Hello,

We run a chain of training workshops and small repair shops. We need a hand-operated rotary bender for the bench, for brackets, hooks and clips cold-bent from mild steel. We would take 300 a year.

The largest stock is 4.8 mm rod, 3.2 x 19 mm strip and 7.9 mm tube. Forms go up to 50 mm radius. Our forms have 3/8 in shanks and our pins 1/4 in shanks, and both must fit. Please supply what is needed to bend rod and strip from 1.6 mm thick upwards to a 1/4 in inside radius, and something for tighter corners in thin strip. We buy tube dies separately.

Bends go up to 150 degrees. In a batch, angles should repeat within half a degree and leg lengths within half a millimetre, without measuring each part. A busy shop makes 300 bends a day.

Many users are trainees, so the largest tube should need no more than 140 N at the hand. The centre of the hand's path must stay within 240 mm of the pivot, because the benches stand close together. Somebody will always pull too hard: nothing may bend permanently at one and a half times the rated load.

The machine goes on our existing stands, which have three equally spaced holes for M8 bolts on a 112 mm circle, reached only from below. One person moves it between stands, so keep it under 11 kg. Scale and filings get everywhere, and maintenance is a grease gun once a week.

We are aiming at a making cost of about 450 euros. You are a small machine shop with two fitters, so we assume hand assembly, and no more than 8,000 euros of special tooling for the whole machine.

Regards,
Workshop equipment purchasing

---

**What the stock does to the machine**

The tube sets the pull and the strip sets the thrust. I take 26 N m to bend the 7.9 mm tube. The 3.2 x 19 mm strip needs about 19 N m, but on a 1/4 in radius the tool that wraps it works very close to the form. With 1 mm of clearance I estimate 2750 N on that tool, against 2600 N for the tube on its die. Every piece from the tool back to the pivot must carry this, and 1.5 times as much without yielding.

The form stands still in a fixed plate and a roller on the arm wraps the stock round it. A fixed shoe would be cheaper, but it would drag along the stock under the same thrust. The roller is 30 mm across and 12.7 mm high. It stands 2.5 mm proud of the head that holds its pin, so 19 mm strip can rise past the head.

**Carrying the thrust back to the handle**

The roller must move outwards for larger forms. Its holder slides on a tongue in a 10 mm groove along the arm and is clamped by one M6 bolt. The slot gives 32 mm of travel, and three tapped holes 20 mm apart take the roller's face out to 66 mm from the centre. A 50 mm form with the tube on it needs 58 mm.

Friction alone would be the simplest way to hold the setting, but that bolt holds only about 1100 N. An M8 screw through the handle stud therefore runs up against the holder's back and takes the other 1650 N. A thin nut locks it. The screw is 107 mm long, which backs the holder until the roller's face is at the centre. At 103 mm it would stop 4 mm short, and closer in the clamp's 1100 N would be all there is.

This screw sits 28 mm above the flat bar that carries the stud, so it bends the bar. At the outer screw hole the 25 x 10 mm section has a modulus of (25 - 6.4) x 10²/6 = 310 mm³. The moment is 1650 x 33 mm, which with the direct pull gives 185 MPa. At 1.5 times the thrust the clamp still takes only its 1100 N, the screw takes 3025 N, and the bar sees about 340 MPa. Cold-drawn C45 yields at 500 MPa. Ordinary S235 would bend, so the bar is C45.

**A pivot that is light to pull**

A bronze bush is the obvious cheap pivot. On the 54.8 mm hub, with a friction of 0.1, it would cost 0.1 x 2600 x 0.0274 = 7 N m, or 33 N at the hand. A bought slewing bearing would cure that but works against the cost aim. I use 57 loose needles, 3.175 x 15.88 mm, between the plate's ground hub and the hardened bore of the arm casting. They fill the ring to within about 1.2 mm, so there is no cage to buy.

The arm's ring is trapped between the table below and the plate's flange above. Two raised, ground faces carry the tilt in grease. Shims under the hub set 0.1 mm of end play, so the fitters correct the height with a leaf of steel instead of regrinding. The 76.2 mm flange overhangs the 72 mm thrust face, and scale drops past it. Grease enters through a nipple in the ring.

The lever is 216 mm. This puts the stud 8 mm behind the holder at its outermost setting.

**Holding the stock and repeating the bend**

The plate has a 9.55 mm centre hole for 3/8 in shanks and a spiral of 22 holes, 6.4 mm, for 1/4 in shanks. The form for most work is a 12.7 mm pin. Behind it, the stock passes between two eccentric pins. The holding pin is turned to its thin or thick side to suit the stock. The locking pin has a cross handle and wedges the stock with part of a turn. Together they take about 1.4 to 5 mm. A screw vice on the plate would hold harder, but it would stand in the roller's path. The holding pin is only 12 mm high and passes under the holder's head.

For tight corners a pointed nose replaces the roller on the same pin. A leaf spring holds its tail against a lug and lets it tip clear on the return stroke. The pin lifts out at the top, so the holder's setting is not lost.

The nose cannot bend tighter than the form, and on the 12.7 mm pin it would leave a 1/4 in radius. A corner form on the same 3/8 in shank therefore has a 1/8 in radius. A plain round pin that thin would drop through the centre hole, so this form has a tail, which rests on the plate and turns to lie between the legs of the bend. The holding pin stands about 26 mm behind it. At 150 degrees that is 3.175/tan 15° + 26 = 38 mm from where the inner faces of the legs would meet. The 15 mm pin needs 7.5/tan 15° = 28 mm, so a long leg clears it.

The corner form is for strip up to 1.6 mm. The nameplate must say so, but in the model it is still blank. Such a strip, 19 mm wide, needs a quarter of the 19 N m, or 4.75 N m. With 1 mm of clearance the nose presses 3.8 mm from the form, with 1250 N. In 3.2 mm strip it would be about 4500 N, far beyond the 2750 N. The form itself takes about 1430 N, 9.5 mm above the plate. Across the tail its root has a modulus of 40 mm³, which gives 340 MPa, or 510 MPa at 1.5 times the load.

For the angle, the table has 40 holes at 9 degree steps. A stop disc drilled 6 mm off centre moves about 4.9 degrees each way, so it covers the whole step. A graduated scale would be cheaper, but the trainee would have to read it for every part. A plain collar in another hole gives the same starting point each time.

For length, a 6 mm rod through the holder's head carries a hinged link with a stop button. The link flips up past centre before the bend and comes back against the same cross pin.

**Making it for 300 a year**

The tooling limit rules out dies, and welding and straightening three shaped bodies would take the fitters' time. The base, arm and nose holder are sand castings with drafted sides and rounded edges. Only the base needs a core.

- The base is grey iron, turned on top and drilled. Its core makes room for the plate screws and removes about 1.4 kg.
- The arm casting is 42CrMo4, because its bore is also a bearing race and must be induction hardened. Bore and thrust faces are ground.
- The nose holder is ductile iron, which stands the bending in its head better than grey iron. Its underside and slot are milled.
- The plate is turned from 16MnCr5, case hardened and ground, with its threads left soft.
- Roller, nose, roller pin and loose pins are O1 tool steel, hardened and ground.
- The corner form is turned and milled from 16MnCr5 and case hardened. Its head meets the shank in a sharp inner corner, where O1 could crack in hardening.
- Stud, grip, knob and stops are turned from bar. The handle bar is stock flat, only milled and drilled.
- Spring, link, shims and nameplate are cut from sheet. The spring and link are then curled.

Needles, dowels, fasteners, clip and nipple are bought.

The bearing is built upside down. The plate lies on its face, the arm goes round the hub, and the greased needles fill the gap. The shims go on, then the base with its dowels, and two screws close it. The handle bar is screwed on and the machine is turned upright. Stud, grip and support screw follow, then the holder with its spring, the roller and its pin, the gauge, and the angle stop.

**Against the brief**

- Stock and forms: the slide reaches 66 mm against the 58 mm needed. The supplied pins take 1.4 to 5 mm, so 1.6 mm and upwards is met. Both shank sizes fit. How stock is held on the largest forms isn't shown: the outermost pin hole is 31 mm from the centre, so a 50 mm form covers them all. I must ask the buyer whether these forms and the tube dies have their own clamps; if not, one must be added.
- Tighter corners: met by calculation, with the nose and the corner form, at a 1/8 in inside radius in strip up to 1.6 mm. How closely the strip follows the form is to be tested.
- Bends to 150 degrees: met. The arm swings 314 degrees between the two sides of the stop. A long leg cannot close to a full U, because the 15 mm holding pin stands inside a 12.7 mm bend.
- Repeat angle and length: to be tested.
- 300 bends a day: to be tested. The races, roller and pins are hardened for it.
- Hand force of 140 N: missed. The tube alone takes 26/0.216 = 120 N. I estimate another 6.4 N m from the thrust faces and 2.5 N m from the roller's pin, which makes about 160 N. Even the full 240 mm lever would need about 145 N, so I keep the shorter arm and report the shortfall. Before release, flat needle bearings must replace the greased thrust faces: (26 + 2.5)/0.216 = 132 N, which leaves 8 N for their own friction, to be measured at the grip with the largest tube. Their size is still to be worked out, and they may widen the ring and flange, add cost and suffer more from scale. The model doesn't yet include these bearings: it still has the greased thrust faces.
- Hand path within 240 mm: met, at 216 mm.
- No yield at 1.5 times load: met by calculation for the handle bar and its screws, but open at the root of the corner form. The roller's pin, the holder and the other loaded parts aren't shown here and must be worked out too. The handle bar is at 340 of 500 MPa, and its two screws hold 3200 N by friction against 3025 N. With only half that friction, the inner screw in its close 6.1 mm hole would take the other 1425 N, which is 1425/20.1 = 71 MPa in shear and little for grade 10.9. The corner form is at 510 MPa, and its core yields at about 600 MPa, but this leaves out the sharp inner corner. The root needs a radius, and its fatigue strength must be worked out with it.
- Stand: met, with three M8 threads in the sole on the 112 mm circle.
- Mass under 11 kg: met, at about 10 kg. With a solid base it would be over 11 kg.
- Scale and weekly greasing: there is no seal, so the grease must carry the dirt out. To be tested.
- Making cost and tooling: not costed, so neither the 450 euros nor the 8,000 euros is shown. Castings, machining, hardening, bought parts and assembly must be priced against the first, and patterns, core box and fixtures against the second. Sand patterns, the cageless bearing, the shims and the stock flat bar serve them.

design.py (build123d, millimetres) builds the pieces and their assembly, and ends with product, the parts list, where each made piece names the folder of its shop programs. Its other words: bodies: what moves as one, the first standing still; joins: how the copies of a body hold; joints: a tree, each at 0 in the pose drawn; after: joints that move first; holds_by: the pair that keeps a setting, or hand, or load; stops: copies that meet at the end of a range; order: each copy with the way it comes from, and how far; show: about six seconds of the product at work; stands: false if it is held, hung or bolted down; mounted: what a wall, door or bench holds; comes_out: pulls right out; beside: lies by the product; yearly: how many are made in a year; spec: the ratings, loads, sizes and flows of such a product; turn: leaves its place by turning.

FILE: design.py
"""Hand-operated bench rotary bender, with the forming roller fitted."""
from math import acos, asin, atan2, cos, degrees, radians, sin, tan

from build123d import *


DRAFT, CORNER_R = 1.5, 4  # of the sand castings
EDGE, ROOT_R = 0.5, 0.7  # chamfer of turned pieces, root of hardened pins
TAP_DRILL = {6: 5, 8: 6.8, 10: 8.5}
CLEAR = {6: 6.6, 8: 9, 10: 10.5}

# Base: z = 0 is the bench
TABLE_D, TABLE_Z, TABLE_T, BEVEL_W, BEVEL_H = 170, 86, 26, 6.5, 1.2
STOP_CIRCLE, STOP_HOLES = 139.7, 40
STOP_PITCH = 360 / STOP_HOLES
FOOT = [(0, 117), (7, 117), (15, 113.5), (21, 115.5), (25.5, 116)]  # height, across flats
NECK_AF, NECK_Z, COLLAR_D, FLANGE_DRAFT = 80, 56, 110, 2.5
HOLLOW_D, HOLLOW_Z, SEAT_D, SEAT_Z = 62, 60, 20, 61.5  # cored hollow, and the screw seats in its roof
BENCH_CIRCLE, BENCH_TAP = 112, 20  # three M8 bolts come up through the bench into threads in the sole

# Main bearing
NEEDLE_D, NEEDLE_L, NEEDLES = 3.175, 15.88, 57  # 1/8 x 5/8 in
BORE_D, RING_H, END_PLAY = 61.2, 16, 0.1
HUB_D = BORE_D - 2 * NEEDLE_D - 0.05
SHIM_D, SHIM_T, THICK_SHIM_T, SHIMS = 53, 0.3, 0.4, 3  # of each; picked in steps of 0.1 to the measured heights of ring and hub
HUB_H = RING_H + END_PLAY - SHIMS * (SHIM_T + THICK_SHIM_T)
KEY_R, DOWEL_D, DOWEL_L, DOWEL_IN, DOWEL_DEPTH, SCREW_DEPTH = 16, 8, 24, 14, 11, 13
DOWEL_PRESS, DOWEL_SLIP, DOWEL_FLOOR = DOWEL_D - 0.02, DOWEL_D + 0.02, DOWEL_IN + 1  # blind holes keep the dowels in
DOWEL_SLOT_W, DOWEL_SLOT_L = DOWEL_D + 0.06, DOWEL_D + 1  # the second dowel stands in a radial slot, which takes up the error of their pitch
SCREWS_AT, DOWELS_AT = [(KEY_R, 0), (-KEY_R, 0)], [(0, KEY_R), (0, -KEY_R)]

# Mounting plate: z = 0 is the underside of the flange
PLATE_D, PLATE_T, RELIEF_W, RELIEF_H = 76.2, 12.7, 1.5, 0.5
CENTRE_HOLE, PIN_HOLE, PIN_DEPTH = 9.55, 6.4, 10  # for 3/8 in and 1/4 in tool shanks; chamfered for their roots
SPIRAL_R, SPIRAL_ANGLE, SPIRAL_RISE, SPIRAL_STEP, SPIRAL_HOLES = 9.7, -27, 1.02, 9.6, 22
DIMPLES, DIMPLE_D = [(8.5, 5), (24.5, 14), (24, -4)], 3

# Paddle: z = 0 is its lower thrust face
RING_D, RING_FOOT, RING_TOP, RING_ROUND, BLEND_R, BLEND_W = 92, 1, 15.5, 4, 45, 29
THRUST_D, LIFT = 72, 1.5  # two raised, ground thrust faces run in grease on the table and under the flange
BEAM_FRONT, BEAM_END, BEAM_W, BEAM_FOOT, BEAM_H = -41.5, -191.5, 34, -2.5, 28.5
GROOVE_W, GROOVE_H = 10, 8
CLAMP_HOLES = [-106, -126, -146]  # the outer two are for large forms
ARM_HOLES, ARM_DEPTH = {-96: 6.1, -176: 6.4}, 15  # place, and size in the handle arm, which the close one locates
NIPPLE_ANGLE, NIPPLE_Z, NIPPLE_DEPTH, GREASE_WAY = 115, 8.5, 11, 2.5  # the grease way enters the unloaded side of the race
LABEL_L, LABEL_H, LABEL_T, LABEL_X, LABEL_Z, LABEL_PITCH = 81, 22, 0.5, -148, 13.5, 72
DRIVE_D, DRIVE_L, LABEL_HOLE = 2.5, 5, 2.8

# Handle
LEVER, ARM_START, ARM_W, ARM_T = 216, -87, 25, 10
STUD_D, STUD_H, SUPPORT_Z = 22, 39.5, 28
STUD_TAP = 20
SPINDLE_D, SPINDLE_TAP = 12.9, 24
GRIP_H, GRIP_D, GRIP_FOOT, GRIP_ROUND, GRIP_BORE, RECESS_D, RECESS_H = 84, 39, 24, 6.5, 13, 19, 12.5
SPINDLE_H = GRIP_H - RECESS_H + 0.5
KNOB_D, KNOB_T, SUPPORT_L, SUPPORT_TIP = 25, 5, 107, -160  # long enough to back the holder with the roller's face at the centre
BOSS_D, BOSS_END, BOSS_H = 11.5, 9.5, 1.5

# Nose holder: x = 0 is the nose pin, z = 0 the top of the beam
NOSE_X = -19
HOLDER_BACK, HOLDER_W, BODY_H, HEAD_H, HEAD_UNDER = -116, 34, 28.5, 40, 13.5
TIP_R, SHOULDER_X, SHOULDER_R, RAMP_ANGLE, RAMP_R, HOLDER_ROUND = 12.5, -39, 100, 60, 12, 2
SLOT_X, SLOT_L, SLOT_W, MOUTH_H, MOUTH_R = -81, 38, 9, 7, 2  # the rounded mouth is cast, the rest is milled
NOTCH_X, NOTCH_R, LUG_X = -46, 6.5, -30  # the lug takes the tail of the pointed nose
TONGUE_W, TONGUE_H, TONGUE_GAP = GROOVE_W - 0.08, 5.5, 44
GAUGE_X, GAUGE_Z, SET_SCREW_L, PIN_SCREW_L, SET_DEPTH = -10.5, 26.5, 8, 10, 20
WASHER_D, WASHER_T = 17, 3  # DIN 6340
PIVOT_D, PIN_D, PIN_L, PIN_Z, PIN_CHAMFER = 8, 7.97, 40, 0.75, 0.8
WAIST_D, WAIST_W, WAIST_R, WAIST_Z = 7, 4.8, 1, GAUGE_Z - PIN_Z  # the point of the pin's screw sits in it
ROLLER_D, ROLLER_ROUND, ROLLER_CHAMFER, NOSE_H = 30, 1, 0.3, 12.7  # roller and nose float between the plate and the head
SPRING_X, SPRING_Z, SPRING_L, SPRING_W, SPRING_T = -96, 6.8, 67, 12, 0.8
SPRING_TAIL, SPRING_R, SPRING_CURL = 9, 5.5, 270

# Gauge: the link swings on the rod, between the cross pin and a clip
ROD_D, ROD_L, ROD_FRONT, GAUGE_HOLE = 6, 155, -68, 6.1
LINK_L, LINK_W, LINK_T, LINK_CURL, EYE_D, LINK_PLAY = 42, 12, 1.2, 305, 6.2, 0.2
CLIP_D, CLIP_T, CLIP_BORE, CLIP_GAP, CLIP_GROOVE, ROD_TAIL = 9, 0.7, 4, 3.3, 0.8, 2.5  # DIN 6799 4
LINK_Y, HEAD_FLANK = ROD_FRONT + ROD_L - ROD_TAIL - LINK_W, 14.3
CROSS_PIN_D, CROSS_PIN_L = 2, 8
CROSS_PIN_Y, CLIP_Y = LINK_Y - LINK_PLAY - CROSS_PIN_D / 2, LINK_Y + LINK_W + LINK_PLAY
PIN_SHADOW = degrees(asin(CROSS_PIN_D / EYE_D))
LIP_W, LIP_FROM, LIP_TO = 2.5, 90 + PIN_SHADOW, 270  # angles round the eye from its top
BUTTON_D, BUTTON_L, SHANK_D = 9.5, 8.5, EYE_D + 0.05

# Stops
DISC_D, DISC_T, DISC_OFFSET, DISC_HOLE, DISC_TURN = 25, 6, 6, 22, 233
RETURN_D = 14  # the return stop, as thick as the disc; it lies with the loose tools and goes in any table hole

# Loose tools, which lie behind the base; for a bend the pins drop into the plate
FORM_D, FORM_H, FORM_SHANK, FORM_SHANK_L = 12.7, 20, 9.5, 19  # 1/4 in radius, 3/8 in shank
SHARP_D, SHARP_TAIL = 6.35, 10  # the corner form: 1/8 in radius, on the same shank
# With the holding pin in the 18th hole of the spiral and the locking pin in the 20th, stock that touches the form is clamped 23 mm behind it
CAM_D, CAM_H, CAM_OFFSET, CAM_SHANK, CAM_SHANK_L = 16, 50, 1.1, 6.35, 9  # 1/4 in shank; the eccentric locks itself
HOLD_D, HOLD_H, HOLD_OFFSET = 15, 12, 1  # its thin side backs stock of 3.1 to 5 mm, its thick side 1.4 to 3.2
TOMMY_D, TOMMY_L, TOMMY_Z = 4, 40, 44
POINT_R, NOSE_W, TAIL_W, TAIL_X = 2, 24, 17, -35

UP = (Align.CENTER, Align.CENTER, Align.MIN)
DOWN = (Align.CENTER, Align.CENTER, Align.MAX)
LEAN = tan(radians(DRAFT))
PADDLE_Z = TABLE_Z + END_PLAY / 2
BEAM_Z = PADDLE_Z + BEAM_H
PLATE_Z = TABLE_Z + RING_H + END_PLAY
STUD_Z = PADDLE_Z + LIFT
# The drafted flanks that carry the nameplate and the spring, and the nipple's axis
LABEL_SEAT = Pos(LABEL_X, -BEAM_W / 2 + (LABEL_Z - BEAM_FOOT) * LEAN, LABEL_Z) * Rot(90 - DRAFT, 0, 0)
SPRING_SEAT = Pos(SPRING_X, -HOLDER_W / 2 + (HEAD_UNDER - SPRING_Z) * LEAN, SPRING_Z) * Rot(90 + DRAFT, 0, 0)
NIPPLE_SEAT = Rot(0, 0, NIPPLE_ANGLE) * Pos(RING_D / 2, 0, NIPPLE_Z) * Rot(0, 90, 0)


def polar(radius, angle):
    return radius * cos(radians(angle)), radius * sin(radians(angle))


def spiral():
    """The pin holes: each lies one step on from the last, and a little further out."""
    r, angle = SPIRAL_R, SPIRAL_ANGLE
    for _ in range(SPIRAL_HOLES):
        yield polar(r, angle)
        out = r + SPIRAL_RISE
        r, angle = out, angle - degrees(acos((r**2 + out**2 - SPIRAL_STEP**2) / (2 * r * out)))


STOPS_AT = [polar(STOP_CIRCLE / 2, (i + 0.5) * STOP_PITCH) for i in range(STOP_HOLES)]
BENCH_AT = [polar(BENCH_CIRCLE / 2, angle) for angle in (60, 180, 300)]


def level(part, z):
    """The edges of a part that lie flat at height z."""
    return [e for e in part.edges() if all(abs((e @ t).Z - z) < 1e-3 for t in (0, 0.5, 1))]


def base_casting(stock=0):
    """Hexagonal foot, neck and the block of the table; it is parted through two corners."""
    slope = tan(radians(FLANGE_DRAFT)) / 2
    foot_z, foot_af = FOOT[-1]
    root_z = foot_z + (foot_af - NECK_AF) * slope
    wide = TABLE_D + 12
    column = [FOOT[-1], (root_z, NECK_AF), (NECK_Z, NECK_AF), (NECK_Z + (wide - NECK_AF) * slope, wide), (TABLE_Z + stock, wide)]
    with BuildPart() as casting:
        for rows in (FOOT, column):
            for z, across in rows:
                with BuildSketch(Plane.XY.offset(z)) as section:
                    RegularPolygon(across / 2, 6, major_radius=False)
                    fillet(section.vertices(), CORNER_R)
            loft(ruled=rows is column)
        fillet(level(casting, root_z) + level(casting, NECK_Z), 5)
        fillet(level(casting, foot_z), 2)
    return casting.part


def base_hollow():
    with BuildPart() as hollow:
        Cone(HOLLOW_D / 2 + HOLLOW_Z * LEAN, HOLLOW_D / 2, HOLLOW_Z, align=UP)
        fillet(level(hollow, HOLLOW_Z), CORNER_R)
    return hollow.part


def make_base():
    r, under = TABLE_D / 2, TABLE_Z - TABLE_T
    with BuildPart() as base:
        add(base_casting())
        with BuildSketch(Plane.XZ):
            Polygon((0, 0), (r, 0), (r, under - 15), (COLLAR_D / 2, under - 15), (COLLAR_D / 2, under), (r, under),
                    (r, TABLE_Z - BEVEL_H), (r - BEVEL_W, TABLE_Z), (0, TABLE_Z), align=None)
        revolve(mode=Mode.INTERSECT)
        add(base_hollow(), mode=Mode.SUBTRACT)
        with Locations(Pos(Z=TABLE_Z)):
            with Locations(*STOPS_AT):
                Hole(CLEAR[6] / 2, TABLE_T)
            with Locations((0, 0), *SCREWS_AT):  # scale falls out through the middle one
                Hole(CLEAR[8] / 2)
            with Locations(*DOWELS_AT):
                Hole(DOWEL_PRESS / 2, DOWEL_FLOOR)
        with Locations(*SCREWS_AT):
            Cylinder(SEAT_D / 2, SEAT_Z, align=UP, mode=Mode.SUBTRACT)
        with Locations(*BENCH_AT):
            Cylinder(TAP_DRILL[8] / 2, FOOT[-1][0] + 5, align=UP, mode=Mode.SUBTRACT)
            Cylinder(4, BENCH_TAP, align=UP, mode=Mode.SUBTRACT)  # M8
    return base.part


def make_mounting_plate():
    with BuildPart() as plate:
        Cylinder(PLATE_D / 2, PLATE_T, align=UP)
        chamfer(level(plate, PLATE_T), EDGE)
        Cylinder(HUB_D / 2 - RELIEF_H, RELIEF_W, align=DOWN)
        with Locations(Pos(Z=-RELIEF_W)):
            Cylinder(HUB_D / 2, HUB_H - RELIEF_W, align=DOWN)
        chamfer(level(plate, -HUB_H), EDGE)
        with Locations(Pos(Z=PLATE_T)):
            CounterSinkHole(CENTRE_HOLE / 2, CENTRE_HOLE / 2 + EDGE, counter_sink_angle=90)
            with Locations(*spiral()):
                CounterSinkHole(PIN_HOLE / 2, PIN_HOLE / 2 + EDGE, PIN_DEPTH, 90)
            with Locations(*DIMPLES):
                Cone(0, DIMPLE_D / 2, DIMPLE_D / 2, align=DOWN, mode=Mode.SUBTRACT)
        with Locations(Pos(Z=-HUB_H)):
            with Locations(*SCREWS_AT):
                Hole(4, SCREW_DEPTH)  # M8
            with Locations(DOWELS_AT[0]):
                Hole(DOWEL_SLIP / 2, DOWEL_DEPTH)
        with BuildSketch(Plane.XY.offset(-HUB_H)), Locations(DOWELS_AT[1]):
            SlotOverall(DOWEL_SLOT_L, DOWEL_SLOT_W, rotation=90)
        extrude(amount=DOWEL_DEPTH, mode=Mode.SUBTRACT)
    return plate.part


def make_shim(thickness=SHIM_T):
    with BuildPart() as shim:
        Cylinder(SHIM_D / 2, thickness, align=UP)
        with Locations((0, 0), *SCREWS_AT, *DOWELS_AT):
            Hole(CLEAR[8] / 2)
    return shim.part


def make_thick_shim():
    return make_shim(THICK_SHIM_T)


def paddle_ring():
    """The ring, with the blends that run into the beam."""
    with BuildPart() as ring:
        with BuildSketch(Plane.XY.offset(RING_FOOT)) as outline:
            Circle(RING_D / 2)
            Rectangle(RING_D, BLEND_W, align=(Align.MAX, Align.CENTER))
            fillet(outline.vertices().filter_by_position(Axis.X, -RING_D / 2, -1), BLEND_R)
        extrude(amount=RING_TOP - RING_FOOT, taper=DRAFT)
        fillet([e for e in level(ring, RING_FOOT) + level(ring, RING_TOP) if e.center().X > 1 - RING_D], RING_ROUND)
    return ring.part


def paddle_beam(stock=0):
    with BuildPart() as beam:
        with BuildSketch(Plane.XY.offset(BEAM_FOOT)), Locations(((BEAM_FRONT + BEAM_END) / 2, 0)):
            RectangleRounded(BEAM_FRONT - BEAM_END, BEAM_W, CORNER_R)
        extrude(amount=BEAM_H + stock - BEAM_FOOT, taper=DRAFT)
    return beam.part


def paddle_casting(stock=0):
    with BuildPart() as casting:
        add(paddle_beam(stock))
        add(paddle_ring())
        fillet(casting.edges(Select.NEW), 3)
    return casting.part


def make_paddle():
    with BuildPart() as paddle:
        add(paddle_casting())
        split(bisect_by=Plane.XY.offset(LIFT))
        Cylinder(THRUST_D / 2, RING_H, align=UP)
        chamfer(level(paddle, 0), EDGE)
        Hole(BORE_D / 2)
        with Locations((BEAM_END - 1, 0, BEAM_H)):
            Box(BEAM_FRONT - BEAM_END + 2, GROOVE_W, GROOVE_H, align=(Align.MIN, Align.CENTER, Align.MAX), mode=Mode.SUBTRACT)
        with Locations(*[(x, 0) for x in CLAMP_HOLES]):
            Hole(3)  # M6
        with Locations(*[(x, 0, LIFT) for x in ARM_HOLES]):
            Hole(3, ARM_DEPTH)  # M6
        with Locations(NIPPLE_SEAT):
            Hole(3, NIPPLE_DEPTH)  # M6
            Hole(GREASE_WAY / 2, RING_D / 4)
        with Locations(LABEL_SEAT), GridLocations(LABEL_PITCH, 0, 2, 1):
            Hole(DRIVE_D / 2, DRIVE_L + 1)
    return paddle.part


def make_nameplate():
    with BuildPart() as plate:
        with BuildSketch():
            RectangleRounded(LABEL_L, LABEL_H, 1)
            with GridLocations(LABEL_PITCH, 0, 2, 1):
                Circle(LABEL_HOLE / 2, mode=Mode.SUBTRACT)
        extrude(amount=LABEL_T)
    return plate.part


def make_handle_arm():
    """x = 0 is the pivot of the machine, z = 0 the top face."""
    with BuildPart() as arm:
        with BuildSketch():
            with Locations((-LEVER, 0)):
                Circle(ARM_W / 2)
                Rectangle(LEVER + ARM_START, ARM_W, align=(Align.MIN, Align.CENTER))
                Circle(CLEAR[10] / 2, mode=Mode.SUBTRACT)
            for x, d in ARM_HOLES.items():
                with Locations((x, 0)):
                    Circle(d / 2, mode=Mode.SUBTRACT)
        extrude(amount=-ARM_T)
    return arm.part


def make_handle_stud():
    top = STUD_H + SPINDLE_H
    with BuildPart() as stud:
        Cylinder(STUD_D / 2, STUD_H, align=UP)
        Cylinder(SPINDLE_D / 2, top, align=UP)
        chamfer(level(stud, top), EDGE)
        Hole(5, STUD_TAP)  # M10
        with Locations(Pos(Z=top)):
            Hole(4, SPINDLE_TAP)  # M8
        with Locations(Pos(Z=SUPPORT_Z) * Rot(0, 90, 0)):
            Hole(4)  # M8
    return stud.part


def make_grip():
    with BuildPart() as grip:
        Cone(GRIP_FOOT / 2, GRIP_D / 2, GRIP_H, align=UP)
        fillet(level(grip, GRIP_H), GRIP_ROUND)
        chamfer(level(grip, 0), EDGE)
        with Locations(Pos(Z=GRIP_H)):
            CounterBoreHole(GRIP_BORE / 2, RECESS_D / 2, RECESS_H)
    return grip.part


def make_support_knob():
    """Knurled on its rim, and brazed on the end of the support screw."""
    with BuildPart() as knob:
        Cylinder(KNOB_D / 2, KNOB_T, align=DOWN)
        chamfer(knob.edges().filter_by(GeomType.CIRCLE), EDGE)
        with Locations(Pos(Z=-KNOB_T)):
            Cone(BOSS_END / 2, BOSS_D / 2, BOSS_H, align=DOWN)
        Hole(4)  # M8
    return knob.part


def holder_outline():
    """The holder seen from above, at its parting."""
    half = HOLDER_W / 2
    corner = Vector(SHOULDER_X, half)
    touch = polar(TIP_R, degrees(atan2(half, SHOULDER_X)) - degrees(acos(TIP_R / corner.length)))
    with BuildSketch() as outline:
        with BuildLine():
            Polyline(touch, corner, (HOLDER_BACK, half), (HOLDER_BACK, -half), (SHOULDER_X, -half), (touch[0], -touch[1]))
            ThreePointArc((touch[0], -touch[1]), (TIP_R, 0), touch)
        make_face()
        fillet(outline.vertices().group_by(Axis.X)[1], SHOULDER_R)
        fillet(outline.vertices().group_by(Axis.X)[0], CORNER_R)
    return outline.sketch


def holder_casting(stock=0):
    """Body and head as they leave the sand, with stock under the tongue."""
    parting = Plane.XY.offset(HEAD_UNDER)
    ramp_x = SHOULDER_X - (HEAD_H - BODY_H) / tan(radians(RAMP_ANGLE))
    with BuildPart() as casting:
        extrude(parting * holder_outline(), HEAD_H - HEAD_UNDER, dir=(0, 0, 1), taper=DRAFT)
        with BuildSketch(Plane.XZ) as side:
            Polygon((HOLDER_BACK - 1, 0), (TIP_R + 1, 0), (TIP_R + 1, HEAD_H), (SHOULDER_X, HEAD_H), (ramp_x, BODY_H), (HOLDER_BACK - 1, BODY_H), align=None)
            fillet(side.vertices().sort_by_distance((ramp_x, BODY_H))[0], RAMP_R)
            fillet(side.vertices().sort_by_distance((SHOULDER_X, HEAD_H))[0], HOLDER_ROUND + 0.5)
        extrude(amount=HOLDER_W, both=True, mode=Mode.INTERSECT)
        top = [f for f in casting.faces() if f.normal_at().Z > 0.2]
        fillet([e for f in top for e in f.edges() if sum(e in g.edges() for g in top) == 1], HOLDER_ROUND)
        extrude(parting * holder_outline(), HEAD_UNDER + TONGUE_H + stock, dir=(0, 0, -1), taper=DRAFT)
        with BuildSketch(Plane.XY.offset(BODY_H - MOUTH_H)), Locations((SLOT_X, 0)):
            SlotOverall(SLOT_L, SLOT_W)
        extrude(amount=HEAD_H, taper=-DRAFT, mode=Mode.SUBTRACT)
        fillet(level(casting, BODY_H - MOUTH_H), MOUTH_R)
        fillet(casting.faces().filter_by(Plane.XY).sort_by_distance((SLOT_X, 0, BODY_H))[0].inner_wires()[0].edges(), 1)
    return casting.part

def make_nose_holder():
    with BuildPart() as holder:
        add(holder_casting())
        with BuildSketch(Plane.XY.offset(HEAD_UNDER)) as notch:
            Polygon((NOTCH_X, -HOLDER_W), (HOLDER_W, -HOLDER_W), (HOLDER_W, HOLDER_W), (LUG_X, HOLDER_W), (LUG_X, TAIL_W / 2), (NOTCH_X, TAIL_W / 2), align=None)
            fillet(notch.vertices().sort_by_distance((NOTCH_X, TAIL_W / 2))[0], NOTCH_R)
        extrude(amount=-HEAD_H, mode=Mode.SUBTRACT)
        with BuildSketch():
            Rectangle(-3 * HOLDER_BACK, 2 * HOLDER_W)
            Rectangle(-3 * HOLDER_BACK, TONGUE_W, mode=Mode.SUBTRACT)
            with Locations((SLOT_X, 0)):
                Rectangle(TONGUE_GAP, HOLDER_W)
        extrude(amount=-TONGUE_H, mode=Mode.SUBTRACT)
        with BuildSketch(), Locations((SLOT_X, 0)):
            SlotOverall(SLOT_L, SLOT_W)
        extrude(amount=BODY_H, mode=Mode.SUBTRACT)
        Hole(PIVOT_D / 2)
        with Locations(Pos(GAUGE_X, 0, GAUGE_Z) * Rot(90, 0, 0)):
            Hole(GAUGE_HOLE / 2)
        with Locations((GAUGE_X, 0, HEAD_H)):
            Hole(3, SET_DEPTH)  # M6
        with Locations(Pos(TIP_R, 0, GAUGE_Z) * Rot(0, 90, 0)):
            Hole(3, TIP_R)  # M6
        with Locations(SPRING_SEAT):
            Hole(3, HOLDER_W / 2)  # M6
    return holder.part


def make_forming_roller():
    with BuildPart() as roller:
        Cylinder(ROLLER_D / 2, NOSE_H, align=UP)
        fillet(level(roller, NOSE_H), ROLLER_ROUND)
        chamfer(level(roller, 0), ROLLER_CHAMFER)
        with Locations(Pos(Z=NOSE_H)):
            CounterSinkHole(PIVOT_D / 2, PIVOT_D / 2 + EDGE, counter_sink_angle=90)
    return roller.part


def make_nose_pin():
    """With its screw backed off it lifts out at the top, so roller and nose are changed with the holder still set."""
    with BuildPart() as pin:
        Cylinder(PIN_D / 2, PIN_L, align=UP)
        chamfer(level(pin, PIN_L), PIN_CHAMFER)
        chamfer(level(pin, 0), EDGE)
        with BuildSketch(Plane.XZ), Locations((WAIST_D / 2 + WAIST_R, WAIST_Z)):
            SlotCenterToCenter(WAIST_W, 2 * WAIST_R, rotation=90)
        revolve(mode=Mode.SUBTRACT)
    return pin.part


def spring_leaf(length):
    with BuildSketch() as leaf:
        with Locations((-SPRING_TAIL, 0)):
            Rectangle(SPRING_TAIL + length, SPRING_W, align=(Align.MIN, Align.CENTER))
        fillet(leaf.vertices().group_by(Axis.X)[0], 3)
        Circle(CLEAR[6] / 2, mode=Mode.SUBTRACT)
    return leaf.sketch

def make_nose_spring():
    """Its curl presses on the tail of the pointed nose, and stands free beside the roller; the origin is the screw hole."""
    with BuildPart() as spring:
        extrude(spring_leaf(SPRING_L), SPRING_T)
        revolve(spring.faces().sort_by(Axis.X)[-1], Axis((SPRING_L, 0, -SPRING_R), (0, 1, 0)), SPRING_CURL)
    return spring.part


def make_gauge_rod():
    with BuildPart() as rod:
        Cylinder(ROD_D / 2, ROD_L, align=UP)
        chamfer(rod.edges().filter_by(GeomType.CIRCLE), EDGE)
        with Locations(Pos(Z=CROSS_PIN_Y - ROD_FRONT) * Rot(0, 90, 0)):
            Hole(CROSS_PIN_D / 2)
        with BuildSketch(Plane.XZ), Locations((CLIP_BORE / 2, CLIP_Y - ROD_FRONT)):
            Rectangle(ROD_D, CLIP_GROOVE, align=Align.MIN)
        revolve(mode=Mode.SUBTRACT)
    return rod.part


def make_gauge_link():
    """A strip with an eye curled on each end; the origin is the mouth of the rod's eye, whose lip meets the cross pin at both ends of the swing."""
    with BuildPart() as link:
        with Locations(Pos(Z=EYE_D / 2)):
            Box(LINK_L, LINK_W, LINK_T, align=Align.MIN)
        left, *_, right = link.faces().sort_by(Axis.X)
        revolve(left, Axis((0, 0, 0), (0, -1, 0)), LINK_CURL)
        revolve(right, Axis((LINK_L, 0, 0), (0, 1, 0)), LINK_CURL)
        with BuildSketch(Plane.YZ.rotated((0, -LIP_FROM, 0))), Locations((-LIP_W, EYE_D / 2)):
            Rectangle(LIP_W, LINK_T, align=Align.MIN)
        revolve(axis=Axis((0, 0, 0), (0, -1, 0)), revolution_arc=LIP_TO - LIP_FROM)
    return link.part


def make_gauge_stop():
    with BuildPart() as stop:
        Cylinder(BUTTON_D / 2, BUTTON_L, align=DOWN)
        Cylinder(SHANK_D / 2, LINK_W, align=UP)  # knurled
        chamfer(level(stop, -BUTTON_L) + level(stop, LINK_W), EDGE)
    return stop.part


def make_angle_stop():
    with BuildPart() as disc:
        Cylinder(DISC_D / 2, DISC_T, align=UP)
        chamfer(disc.edges().filter_by(GeomType.CIRCLE), EDGE)
        with Locations((-DISC_OFFSET, 0)):
            Hole(CLEAR[6] / 2)
    return disc.part


def make_return_stop():
    with BuildPart() as collar:
        Cylinder(RETURN_D / 2, DISC_T, align=UP)
        chamfer(collar.edges().filter_by(GeomType.CIRCLE), EDGE)
        Hole(CLEAR[6] / 2)
    return collar.part


def make_radius_pin():
    with BuildPart() as pin:
        Cylinder(FORM_D / 2, FORM_H, align=UP)
        Cylinder(FORM_SHANK / 2, FORM_SHANK_L, align=DOWN)
        fillet(min(level(pin, 0), key=lambda e: e.length), ROOT_R)
        chamfer(level(pin, FORM_H) + level(pin, -FORM_SHANK_L), EDGE)
    return pin.part


def make_corner_form():
    """For thin strip, with the forming nose; its tail rests on the plate, and turns to lie between the legs of the bend."""
    with BuildPart() as form:
        with BuildSketch(), Locations((-SHARP_TAIL / 2, 0)):
            SlotCenterToCenter(SHARP_TAIL, SHARP_D)
        extrude(amount=FORM_H)
        Cylinder(FORM_SHANK / 2, FORM_SHANK_L, align=DOWN)
        chamfer(level(form, FORM_H) + level(form, -FORM_SHANK_L), EDGE)
    return form.part


def eccentric_pin(d, height, offset):
    with BuildPart() as pin:
        Cylinder(d / 2, height, align=UP)
        with Locations((offset, 0)):
            Cylinder(CAM_SHANK / 2, CAM_SHANK_L, align=DOWN)
        fillet(min(level(pin, 0), key=lambda e: e.length), ROOT_R)
        chamfer(level(pin, height) + level(pin, -CAM_SHANK_L), EDGE)
    return pin.part


def make_holding_pin():
    """It stands on the form's side of the stock, and is low enough to pass under the holder's head."""
    return eccentric_pin(HOLD_D, HOLD_H, HOLD_OFFSET)


def make_locking_pin():
    """It stands on the roller's side of the stock: a part turn wedges the stock against the holding pin."""
    with BuildPart() as pin:
        add(eccentric_pin(CAM_D, CAM_H, CAM_OFFSET))
        with Locations(Pos(Z=TOMMY_Z) * Rot(0, 90, 0)):
            Hole(TOMMY_D / 2)
    return pin.part


def nose_outline():
    with BuildSketch() as outline:
        point = ROLLER_D / 2 + POINT_R / 2
        half = [(0, NOSE_W / 2), (-NOSE_W, TAIL_W / 2), (TAIL_X, TAIL_W / 2)]
        Polygon((point, 0), *half, *[(x, -y) for x, y in half[::-1]], align=None)
        fillet(outline.vertices().group_by(Axis.X)[-1], POINT_R)
        fillet(outline.vertices().filter_by_position(Axis.X, -NOSE_W, 0), 10)
        with Locations((TAIL_X, 0)):
            Circle(TAIL_W / 2)
    return outline.sketch


def make_forming_nose():
    """It takes the roller's place for sharp bends; the spring then holds its tail on the holder's lug."""
    with BuildPart() as nose:
        extrude(nose_outline(), NOSE_H)
        with Locations(Pos(Z=NOSE_H)):
            CounterSinkHole(PIVOT_D / 2, PIVOT_D / 2 + EDGE, counter_sink_angle=90)
    return nose.part


def make_hexagon(across, height, bore=0):
    """A nut, or the head of a bolt."""
    with BuildPart() as hexagon:
        Cylinder(across * 0.58, height, align=UP)
        chamfer(hexagon.edges().filter_by(GeomType.CIRCLE), across * 0.07)
        with BuildSketch():
            RegularPolygon(across / 2, 6, major_radius=False)
        extrude(amount=height, mode=Mode.INTERSECT)
        if bore:
            Hole(bore / 2)
    return hexagon.part


def make_screw(d, length, head=None, key=0):
    """A shank below z = 0, with a head above it and a socket in its top."""
    with BuildPart() as screw:
        Cylinder(d / 2, length, align=DOWN)
        chamfer(level(screw, -length), 0.6)
        if head:
            add(head)
        if key:
            with BuildSketch(Plane.XY.offset(screw.part.bounding_box().max.Z)):
                RegularPolygon(key / 2, 6, major_radius=False)
            extrude(amount=-0.7 * key, mode=Mode.SUBTRACT)
    return screw.part


def make_round(d, height, edge=0, bore=0):
    """A washer, a pin or a round head."""
    with BuildPart() as piece:
        Cylinder(d / 2, height, align=UP)
        if edge:
            fillet(level(piece, height), edge)
        if bore:
            Hole(bore / 2)
    return piece.part


def make_grease_nipple():
    """The low, cupped kind, which passes inside the angle stop."""
    with BuildPart() as nipple:
        add(make_screw(6, 6.5, make_hexagon(7, 3)))
        with Locations(Pos(Z=3)):
            CounterSinkHole(0.8, 2.5, counter_sink_angle=120)
    return nipple.part


def make_gauge_clip():
    with BuildPart() as clip:
        with BuildSketch():
            Circle(CLIP_D / 2)
            Circle(CLIP_BORE / 2, mode=Mode.SUBTRACT)
            Rectangle(CLIP_D, CLIP_GAP, align=(Align.MIN, Align.CENTER), mode=Mode.SUBTRACT)
        extrude(amount=CLIP_T)
    return clip.part


if __name__ == "__main__":
    needle, dowel = make_round(NEEDLE_D, NEEDLE_L), make_round(DOWEL_D, DOWEL_L, 0.8)
    shim, thick_shim = make_shim(), make_thick_shim()
    bolt_head = make_hexagon(10, 4)
    plate_screw, arm_screw = make_screw(8, 35, make_hexagon(13, 5.3)), make_screw(6, 20, bolt_head)
    stop_bolt, stop_nut = make_screw(6, 40, bolt_head), make_hexagon(10, 5.2, 6)
    drive_screw = make_screw(DRIVE_D, DRIVE_L, make_round(4.2, 1.6, 1.5))
    flip, along_x, along_y = Rot(180, 0, 0), Rot(0, 90, 0), Rot(-90, 0, 0)
    paddle = Pos(Z=PADDLE_Z)
    stud = Pos(-LEVER, 0, STUD_Z)
    support = Pos(SUPPORT_TIP - SUPPORT_L, 0, STUD_Z + SUPPORT_Z) * Rot(0, -90, 0)
    holder = Pos(NOSE_X, 0, BEAM_Z)
    gauge = holder * Pos(GAUGE_X, 0, GAUGE_Z)
    link = gauge * Pos(Y=LINK_Y)
    stop = Pos(*STOPS_AT[DISC_HOLE], TABLE_Z)
    return_stop = Pos(-8, 132, 4 + DISC_T) * flip
    locking_pin = Pos(28, 105, CAM_D / 2) * along_y
    assembly = Compound(children=[
        Pos() * make_base(),  # Base-1
        *[Pos(x, y, TABLE_Z - DOWEL_IN) * dowel for x, y in DOWELS_AT],  # Dowel
        *[Pos(Z=TABLE_Z + i * SHIM_T) * shim for i in range(SHIMS)],  # Shim
        *[Pos(Z=TABLE_Z + SHIMS * SHIM_T + i * THICK_SHIM_T) * thick_shim for i in range(SHIMS)],  # Thick shim
        *[Pos(*polar((HUB_D + BORE_D) / 4, i * 360 / NEEDLES), PADDLE_Z + (RING_H - NEEDLE_L) / 2) * needle for i in range(NEEDLES)],  # Needle roller
        Pos(Z=PLATE_Z) * make_mounting_plate(),  # Mounting plate-1
        *[Pos(x, y, SEAT_Z) * flip * plate_screw for x, y in SCREWS_AT],  # Plate screw
        paddle * make_paddle(),  # Paddle-1
        paddle * NIPPLE_SEAT * Pos(Z=0.3) * make_grease_nipple(),  # Grease nipple-1
        paddle * LABEL_SEAT * make_nameplate(),  # Nameplate-1
        *[paddle * LABEL_SEAT * Pos(side * LABEL_PITCH / 2, 0, LABEL_T) * drive_screw for side in (-1, 1)],  # Drive screw
        Pos(Z=STUD_Z) * make_handle_arm(),  # Handle arm-1
        *[Pos(x, 0, STUD_Z - ARM_T) * flip * arm_screw for x in ARM_HOLES],  # Arm screw
        stud * make_handle_stud(),  # Handle stud-1
        stud * Pos(Z=-ARM_T) * flip * make_screw(10, 25, make_hexagon(16, 6.4)),  # Stud bolt-1
        stud * Pos(Z=STUD_H + 0.1) * make_grip(),  # Grip-1
        stud * Pos(Z=STUD_H + SPINDLE_H) * make_round(16, 1.6, bore=8.4),  # Grip washer-1
        stud * Pos(Z=STUD_H + SPINDLE_H + 1.6) * make_screw(8, 16, make_round(13, 8, 0.8), key=6),  # Grip screw-1
        support * make_screw(8, SUPPORT_L),  # Support screw-1
        support * make_support_knob(),  # Support knob-1
        stud * Pos(-STUD_D / 2, 0, SUPPORT_Z) * Rot(0, -90, 0) * make_hexagon(13, 4, 8),  # Lock nut-1
        holder * make_nose_holder(),  # Nose holder-1
        Pos(CLAMP_HOLES[0], 0, BEAM_Z + BODY_H) * make_round(WASHER_D, WASHER_T, 0.4, bore=6.4),  # Clamp washer-1
        Pos(CLAMP_HOLES[0], 0, BEAM_Z + BODY_H + WASHER_T) * make_screw(6, 50, bolt_head),  # Clamp bolt-1
        Pos(NOSE_X, 0, PLATE_Z + PLATE_T) * make_forming_roller(),  # Forming roller-1
        holder * Pos(Z=PIN_Z) * make_nose_pin(),  # Nose pin-1
        holder * Pos(WAIST_D / 2 + PIN_SCREW_L, 0, GAUGE_Z) * along_x * make_screw(6, PIN_SCREW_L, key=3),  # Pin screw-1
        gauge * Pos(Z=ROD_D / 2 + SET_SCREW_L) * make_screw(6, SET_SCREW_L, key=3),  # Set screw-1
        holder * SPRING_SEAT * make_nose_spring(),  # Nose spring-1
        holder * SPRING_SEAT * Pos(Z=SPRING_T) * make_screw(6, 10, make_round(10.5, 3.3, 3), key=4),  # Spring screw-1
        gauge * Pos(Y=ROD_FRONT) * along_y * make_gauge_rod(),  # Gauge rod-1
        link * make_gauge_link(),  # Gauge link-1
        gauge * Pos(2 - CROSS_PIN_L, CROSS_PIN_Y) * along_x * make_round(CROSS_PIN_D, CROSS_PIN_L),  # Cross pin-1
        gauge * Pos(Y=CLIP_Y) * along_y * Rot(Z=-90) * make_gauge_clip(),  # Gauge clip-1
        link * Pos(X=LINK_L) * along_y * make_gauge_stop(),  # Gauge stop-1
        stop * Rot(Z=DISC_TURN) * Pos(X=DISC_OFFSET) * make_angle_stop(),  # Angle stop-1
        stop * Pos(Z=DISC_T) * stop_bolt,  # Stop bolt-1
        stop * Pos(Z=-TABLE_T) * flip * stop_nut,  # Stop nut-1
        return_stop * make_return_stop(),  # Return stop-1
        return_stop * Pos(Z=DISC_T) * stop_bolt,  # Stop bolt-2
        return_stop * flip * stop_nut,  # Stop nut-2
        Pos(-35, 115, 0) * Rot(Z=-90) * make_forming_nose(),  # Forming nose-1
        Pos(-8, 110, FORM_H) * flip * make_radius_pin(),  # Radius pin-1
        Pos(9, 126, FORM_H) * flip * Rot(Z=90) * make_corner_form(),  # Corner form-1
        Pos(9, 110, HOLD_H) * flip * make_holding_pin(),  # Holding pin-1
        locking_pin * make_locking_pin(),  # Locking pin-1
        locking_pin * Pos(-TOMMY_L / 2, 0, TOMMY_Z) * along_x * make_round(TOMMY_D, TOMMY_L, 0.3),  # Cross handle-1
    ])


def copies(name, count):
    return [f"{name}-{i + 1}" for i in range(count)]


def made(name, material, finish):
    return {name: {"folder": name.lower().replace(" ", "_"), "material": material, "finish": finish}}


def thread(male, d, pitch, start, end):
    return {"male": male, "d": d, "pitch": pitch, "from": start, "to": end}


def put(names, way, travel):
    return {"put": [names] if isinstance(names, str) else names, "from": way, "travel": travel}


# The beam meets the angle stop on one side, and again on the other after nearly a turn
DISC_AT = Vector(STOPS_AT[DISC_HOLE]) + Vector(polar(DISC_OFFSET, DISC_TURN))
DISC_ANGLE = degrees(atan2(-DISC_AT.Y, -DISC_AT.X))
DISC_SHADOW = degrees(asin((DISC_D / 2 + BEAM_W / 2 - (LIFT - BEAM_FOOT) * LEAN) / DISC_AT.length))
SWING = [round(DISC_ANGLE + DISC_SHADOW - 360, 2), round(DISC_ANGLE - DISC_SHADOW, 2)]
SLIDE = [CLAMP_HOLES[0] - NOSE_X - SLOT_X + side * (SLOT_L - 6) / 2 for side in (-1, 1)]
SUPPORT_RUN = [(x - SUPPORT_TIP) / 1.25 * 360 for x in (-LEVER - STUD_D, NOSE_X + HOLDER_BACK + 0.2)]
LOCK_OFF = (SUPPORT_TIP - SUPPORT_L + KNOB_T + BOSS_H + LEVER + STUD_D / 2 + 4) / 1.25 * 360  # the nut meets the knob
SHOW_BACK = 7
SHOW_RUN = SUPPORT_RUN[1] - SHOW_BACK / 1.25 * 360
GAUGE_IN = HEAD_FLANK + LIP_W - LINK_Y  # the lip meets the flank of the head
LINK_UP = 450 - PIN_SHADOW - LIP_TO  # past centre, so the link stays up
ABOVE, BELOW, LEFT, RIGHT, FRONT, BEHIND = [0, 0, 1], [0, 0, -1], [-1, 0, 0], [1, 0, 0], [0, -1, 0], [0, 1, 0]
MILD, FREE_CUTTING, CASE, TOOL = "mild steel S235", "free-cutting steel 11SMnPb30", "case-hardening steel 16MnCr5", "tool steel O1"
YELLOW, BLUE, BRIGHT, BLACK = "#f7c000 paint", "#35699a paint", "bright steel", "blackened steel"

product = {
    "name": "Bench rotary bender",
    "yearly": 300,
    "pieces": {
        **made("Base", "cast iron", BLUE),
        **made("Mounting plate", CASE, BRIGHT),
        **made("Shim", "steel DC01", BRIGHT),
        **made("Thick shim", "steel DC01", BRIGHT),
        **made("Paddle", "alloy steel 42CrMo4", YELLOW),  # cast steel, quenched and tempered; its hardened bore is the outer race
        **made("Nameplate", "aluminium 5052-H32", "aluminium"),
        **made("Handle arm", "steel C45", BRIGHT),  # cold drawn, C45+C, which yields at 500 MPa
        **made("Handle stud", "steel C45", BRIGHT),
        **made("Grip", FREE_CUTTING, "polished steel"),
        **made("Support knob", MILD, BRIGHT),
        **made("Nose holder", "ductile iron", YELLOW),
        **made("Forming roller", TOOL, BRIGHT),
        **made("Nose pin", TOOL, BLACK),
        **made("Nose spring", "spring steel", BLACK),
        **made("Gauge rod", "steel C45", BRIGHT),  # bright drawn
        **made("Gauge link", "steel C45", BLACK),  # curled soft, then given a spring temper
        **made("Gauge stop", FREE_CUTTING, BRIGHT),
        **made("Angle stop", "steel C45", BLACK),
        **made("Return stop", "steel C45", BLACK),
        **made("Forming nose", TOOL, BRIGHT),
        **made("Radius pin", TOOL, BRIGHT),
        **made("Corner form", CASE, BRIGHT),
        **made("Locking pin", TOOL, BRIGHT),
        **made("Holding pin", TOOL, BRIGHT),
        "Dowel": {"bought": "ISO2338 8x24"},
        "Needle roller": {"bought": "needle roller 3.175 x 15.88, 60 HRC", "material": "bearing steel 100Cr6", "finish": BRIGHT, "grams": 1},
        "Plate screw": {"bought": "ISO4017 M8x35"},
        "Grease nipple": {"bought": "grease nipple DIN 3405 A M6", "material": "steel", "finish": "zinc steel", "grams": 2, "threads": [thread(True, 6, 1, [0, 0, 0], [0, 0, -6.5])]},
        "Drive screw": {"bought": "round head grooved stud ISO 8746 2.5 x 5", "material": "steel", "finish": "zinc steel", "grams": 0.3},
        "Arm screw": {"bought": "ISO4017 M6x20 10.9"},  # at 14 N m the pair holds 3.2 kN by friction
        "Stud bolt": {"bought": "ISO4017 M10x25"},
        "Grip washer": {"bought": "ISO7089 M8"},
        "Grip screw": {"bought": "ISO4762 M8x16"},
        "Support screw": {"bought": f"ROD M8x{SUPPORT_L} 8.8", "finish": BRIGHT},
        "Lock nut": {"bought": "ISO4035 M8"},
        "Clamp washer": {"bought": "hardened washer DIN 6340 6.4 x 17 x 3", "material": "steel", "finish": BLACK, "grams": 4.5},
        "Clamp bolt": {"bought": "ISO4017 M6x50 8.8", "finish": BLACK},  # at 9 N m its clamp holds 1.1 kN of the thrust
        "Set screw": {"bought": f"ISO4026 M6x{SET_SCREW_L}", "finish": BLACK},
        "Pin screw": {"bought": f"ISO4026 M6x{PIN_SCREW_L}", "finish": BLACK},
        "Spring screw": {"bought": "ISO7380 M6x10", "finish": BLACK},
        "Cross pin": {"bought": "spring pin ISO 8752 2 x 8", "material": "spring steel", "finish": BLACK, "grams": 0.2},
        "Gauge clip": {"bought": f"DIN6799 {CLIP_BORE}", "finish": BLACK},
        "Stop bolt": {"bought": "ISO4017 M6x40 10.9", "finish": BLACK},  # at 14 N m its clamp holds the eccentric
        "Stop nut": {"bought": "ISO4032 M6"},
        "Cross handle": {"bought": "centre-grooved pin ISO 8742 4 x 40", "material": "steel", "finish": BRIGHT, "grams": 4},
    },
    "bodies": {
        "frame": ["Base-1"],
        "arm": ["Paddle-1", "Grease nipple-1", "Nameplate-1", *copies("Drive screw", 2), "Handle arm-1", *copies("Arm screw", 2), "Handle stud-1",
                "Stud bolt-1", "Grip washer-1", "Grip screw-1", "Clamp washer-1", "Clamp bolt-1"],
        "grip": ["Grip-1"],
        "support": ["Support screw-1", "Support knob-1"],
        "lock": ["Lock nut-1"],
        "holder": ["Nose holder-1", "Nose pin-1", "Pin screw-1", "Set screw-1", "Nose spring-1", "Spring screw-1"],
        "roller": ["Forming roller-1"],
        "gauge": ["Gauge rod-1", "Cross pin-1", "Gauge clip-1"],
        "link": ["Gauge link-1", "Gauge stop-1"],
        "stop": ["Angle stop-1"],
    },

    "joins": [
        *[[dowel, "Base-1", "press"] for dowel in copies("Dowel", 2)],
        *[[screw, "Paddle-1", "press"] for screw in copies("Drive screw", 2)],
        ["Support knob-1", "Support screw-1", "solder"],  # screwed on and brazed by torch
        ["Cross pin-1", "Gauge rod-1", "press"],
        ["Gauge clip-1", "Gauge rod-1", "snap"],
        ["Gauge stop-1", "Gauge link-1", "press"],  # on its knurl, up to its head
        ["Cross handle-1", "Locking pin-1", "press"],
    ],
    "joints": [
        {"name": "swing", "type": "hinge", "on": "frame", "moves": "arm", "at": [0, 0, TABLE_Z + RING_H / 2], "axis": ABOVE, "range": SWING, "holds_by": "hand"},
        {"name": "grip", "type": "hinge", "on": "arm", "moves": "grip", "at": [-LEVER, 0, STUD_Z + STUD_H + SPINDLE_H / 2], "axis": ABOVE},
        # The range with the bolt in its first hole; the other two take the roller on to 66 mm from the centre
        {"name": "radius", "type": "slide", "on": "arm", "moves": "holder", "at": [CLAMP_HOLES[0], 0, BEAM_Z], "axis": RIGHT, "range": SLIDE,
         "holds_by": ["Clamp washer-1", "Nose holder-1"]},  # the support screw, once run up, takes the thrust that the clamp does not
        {"name": "support", "type": "screw", "on": "arm", "moves": "support", "at": [-LEVER, 0, STUD_Z + SUPPORT_Z], "axis": RIGHT, "pitch": 1.25,
         "range": SUPPORT_RUN, "comes_out": True, "after": {"lock": LOCK_OFF}, "holds_by": ["Lock nut-1", "Handle stud-1"]},
        {"name": "lock", "type": "screw", "on": "support", "moves": "lock", "at": [-LEVER - STUD_D / 2, 0, STUD_Z + SUPPORT_Z], "axis": RIGHT, "pitch": 1.25,
         "range": [LOCK_OFF, 0]},
        {"name": "roller", "type": "hinge", "on": "holder", "moves": "roller", "at": [NOSE_X, 0, BEAM_Z + NOSE_H / 2], "axis": ABOVE},
        {"name": "gauge", "type": "turn-slide", "on": "holder", "moves": "gauge", "at": [NOSE_X + GAUGE_X, 0, BEAM_Z + GAUGE_Z], "axis": BEHIND,
         "range": {"slide": [GAUGE_IN, HOLDER_W / 2 - ROD_FRONT], "turn": [-180, 180]}, "comes_out": True, "holds_by": ["Set screw-1", "Gauge rod-1"]},
        {"name": "flip", "type": "hinge", "on": "gauge", "moves": "link", "at": [NOSE_X + GAUGE_X, LINK_Y + LINK_W / 2, BEAM_Z + GAUGE_Z], "axis": FRONT,
         "range": [0, LINK_UP], "holds_by": "hand"},
        # The stop also goes in any other hole of the table, which moves both ends of the swing
        {"name": "fine angle", "type": "hinge", "on": "frame", "moves": "stop", "at": [*STOPS_AT[DISC_HOLE], TABLE_Z], "axis": ABOVE,
         "after": {"swing": -90}, "holds_by": ["Stop bolt-1", "Angle stop-1"]},
    ],
    "stops": [
        *[{"joint": "swing", "at": end, "between": ["Paddle-1", "Angle stop-1"]} for end in SWING],
        *[{"joint": "radius", "at": end, "between": ["Nose holder-1", "Clamp bolt-1"]} for end in SLIDE],
        {"joint": "support", "at": SUPPORT_RUN[1], "between": ["Support screw-1", "Nose holder-1"]},
        {"joint": "lock", "at": 0, "between": ["Lock nut-1", "Handle stud-1"]},
        *[{"joint": "flip", "at": end, "between": ["Gauge link-1", "Cross pin-1"]} for end in (0, LINK_UP)],
    ],

    "order": [
        # The bearing is built upside down: plate and beam lie on the bench, and the flange carries the greased needles
        {"put": ["Mounting plate-1"]},
        {"group": "paddle", "steps": [
            {"put": ["Paddle-1"]},
            put("Grease nipple-1", [*polar(1, NIPPLE_ANGLE), 0], 15),
            put("Nameplate-1", FRONT, 10),
            put(copies("Drive screw", 2), [0, -1, LEAN], 10)]},
        put("@paddle", BELOW, 40),
        *[put(copies("Needle roller", NEEDLES)[start:stop:2], BELOW, 30) for start, stop in ((0, -1), (1, None), (-1, None))],
        *[put(shim, BELOW, 20) for shim in reversed(copies("Shim", SHIMS) + copies("Thick shim", SHIMS))],
        {"group": "base", "steps": [{"put": ["Base-1"]}, put(copies("Dowel", 2), ABOVE, 30)]},
        put("@base", BELOW, 30),
        put(copies("Plate screw", 2), BELOW, 110),
        put("Handle arm-1", BELOW, 20),
        put(copies("Arm screw", 2), BELOW, 30),
        # The rest is fitted upright
        put("Handle stud-1", ABOVE, 30),
        put("Stud bolt-1", BELOW, 30),
        put("Grip-1", ABOVE, 85),
        put("Grip washer-1", ABOVE, 20),
        put("Grip screw-1", ABOVE, 35),
        {"group": "support", "steps": [{"put": ["Support screw-1"]}, put("Support knob-1", LEFT, 10), put("Lock nut-1", RIGHT, 80)]},
        put("@support", LEFT, 80),
        {"group": "holder", "steps": [
            {"put": ["Nose holder-1"]},
            put("Nose spring-1", FRONT, 20),
            put("Spring screw-1", [0, -1, -LEAN], 15)]},
        put("@holder", ABOVE, 30),
        put("Clamp washer-1", ABOVE, 20),
        put("Clamp bolt-1", ABOVE, 60),
        put("Forming roller-1", RIGHT, 60),
        put("Nose pin-1", ABOVE, 45),
        put("Pin screw-1", RIGHT, 15),
        {"group": "link", "steps": [{"put": ["Gauge link-1"]}, put("Gauge stop-1", FRONT, 20)]},
        {"group": "gauge", "steps": [{"put": ["Gauge rod-1"]}, put("Cross pin-1", LEFT, 12), put("@link", BEHIND, 20), put("Gauge clip-1", BELOW, 10)]},
        put("@gauge", BEHIND, 100),
        put("Set screw-1", ABOVE, 15),
        put("Angle stop-1", FRONT, 40),
        put("Stop bolt-1", ABOVE, 50),
        put("Stop nut-1", BELOW, 12),
        put(["Forming nose-1", "Radius pin-1", "Holding pin-1", "Corner form-1"], BEHIND, 30),
        {"group": "return stop", "steps": [{"put": ["Stop bolt-2"]}, put("Return stop-1", ABOVE, 45), put("Stop nut-2", ABOVE, 40)]},
        put("@return stop", BEHIND, 30),
        {"group": "locking pin", "steps": [{"put": ["Locking pin-1"]}, put("Cross handle-1", RIGHT, 30)]},
        put("@locking pin", BEHIND, 30),
    ],
    "show": [
        {"move": {"radius": -SHOW_BACK, "gauge.slide": -20, "gauge.turn": 35}, "seconds": 0.8},
        {"move": {"support": SHOW_RUN, "lock": -SHOW_RUN, "flip": LINK_UP}, "seconds": 0.9},
        {"move": {"swing": -200, "roller": -150, "grip": 200}, "seconds": 2.2},
        {"move": {"swing": 0, "roller": 0, "grip": 0}, "seconds": 1.5},
        {"move": {"support": 0, "lock": 0, "radius": 0, "gauge.slide": 0, "gauge.turn": 0, "flip": 0}, "seconds": 0.8},
    ],
    "stands": False,
    "mounted": ["Base-1"],
    "beside": ["Forming nose-1", "Radius pin-1", "Corner form-1", "Holding pin-1", "Locking pin-1", "Cross handle-1", "Return stop-1", "Stop bolt-2", "Stop nut-2"],
    "spec": {
        "grams": 10000,
        "mates": [["Base-1", f"PCD {BENCH_CIRCLE}"], ["Base-1", "M8"]],
        "loads": [{"joint": "swing", "newton_metres": 26}, {"on": "Grip-1", "newtons": 130, "way": BEHIND},
                  {"on": "Forming roller-1", "newtons": 2750, "way": LEFT},  # the rated strip on the radius pin, with the roller set 1 mm clear of it
                  {"on": "Support screw-1", "newtons": 1650, "way": LEFT}],  # what the clamp leaves of that
    },
}
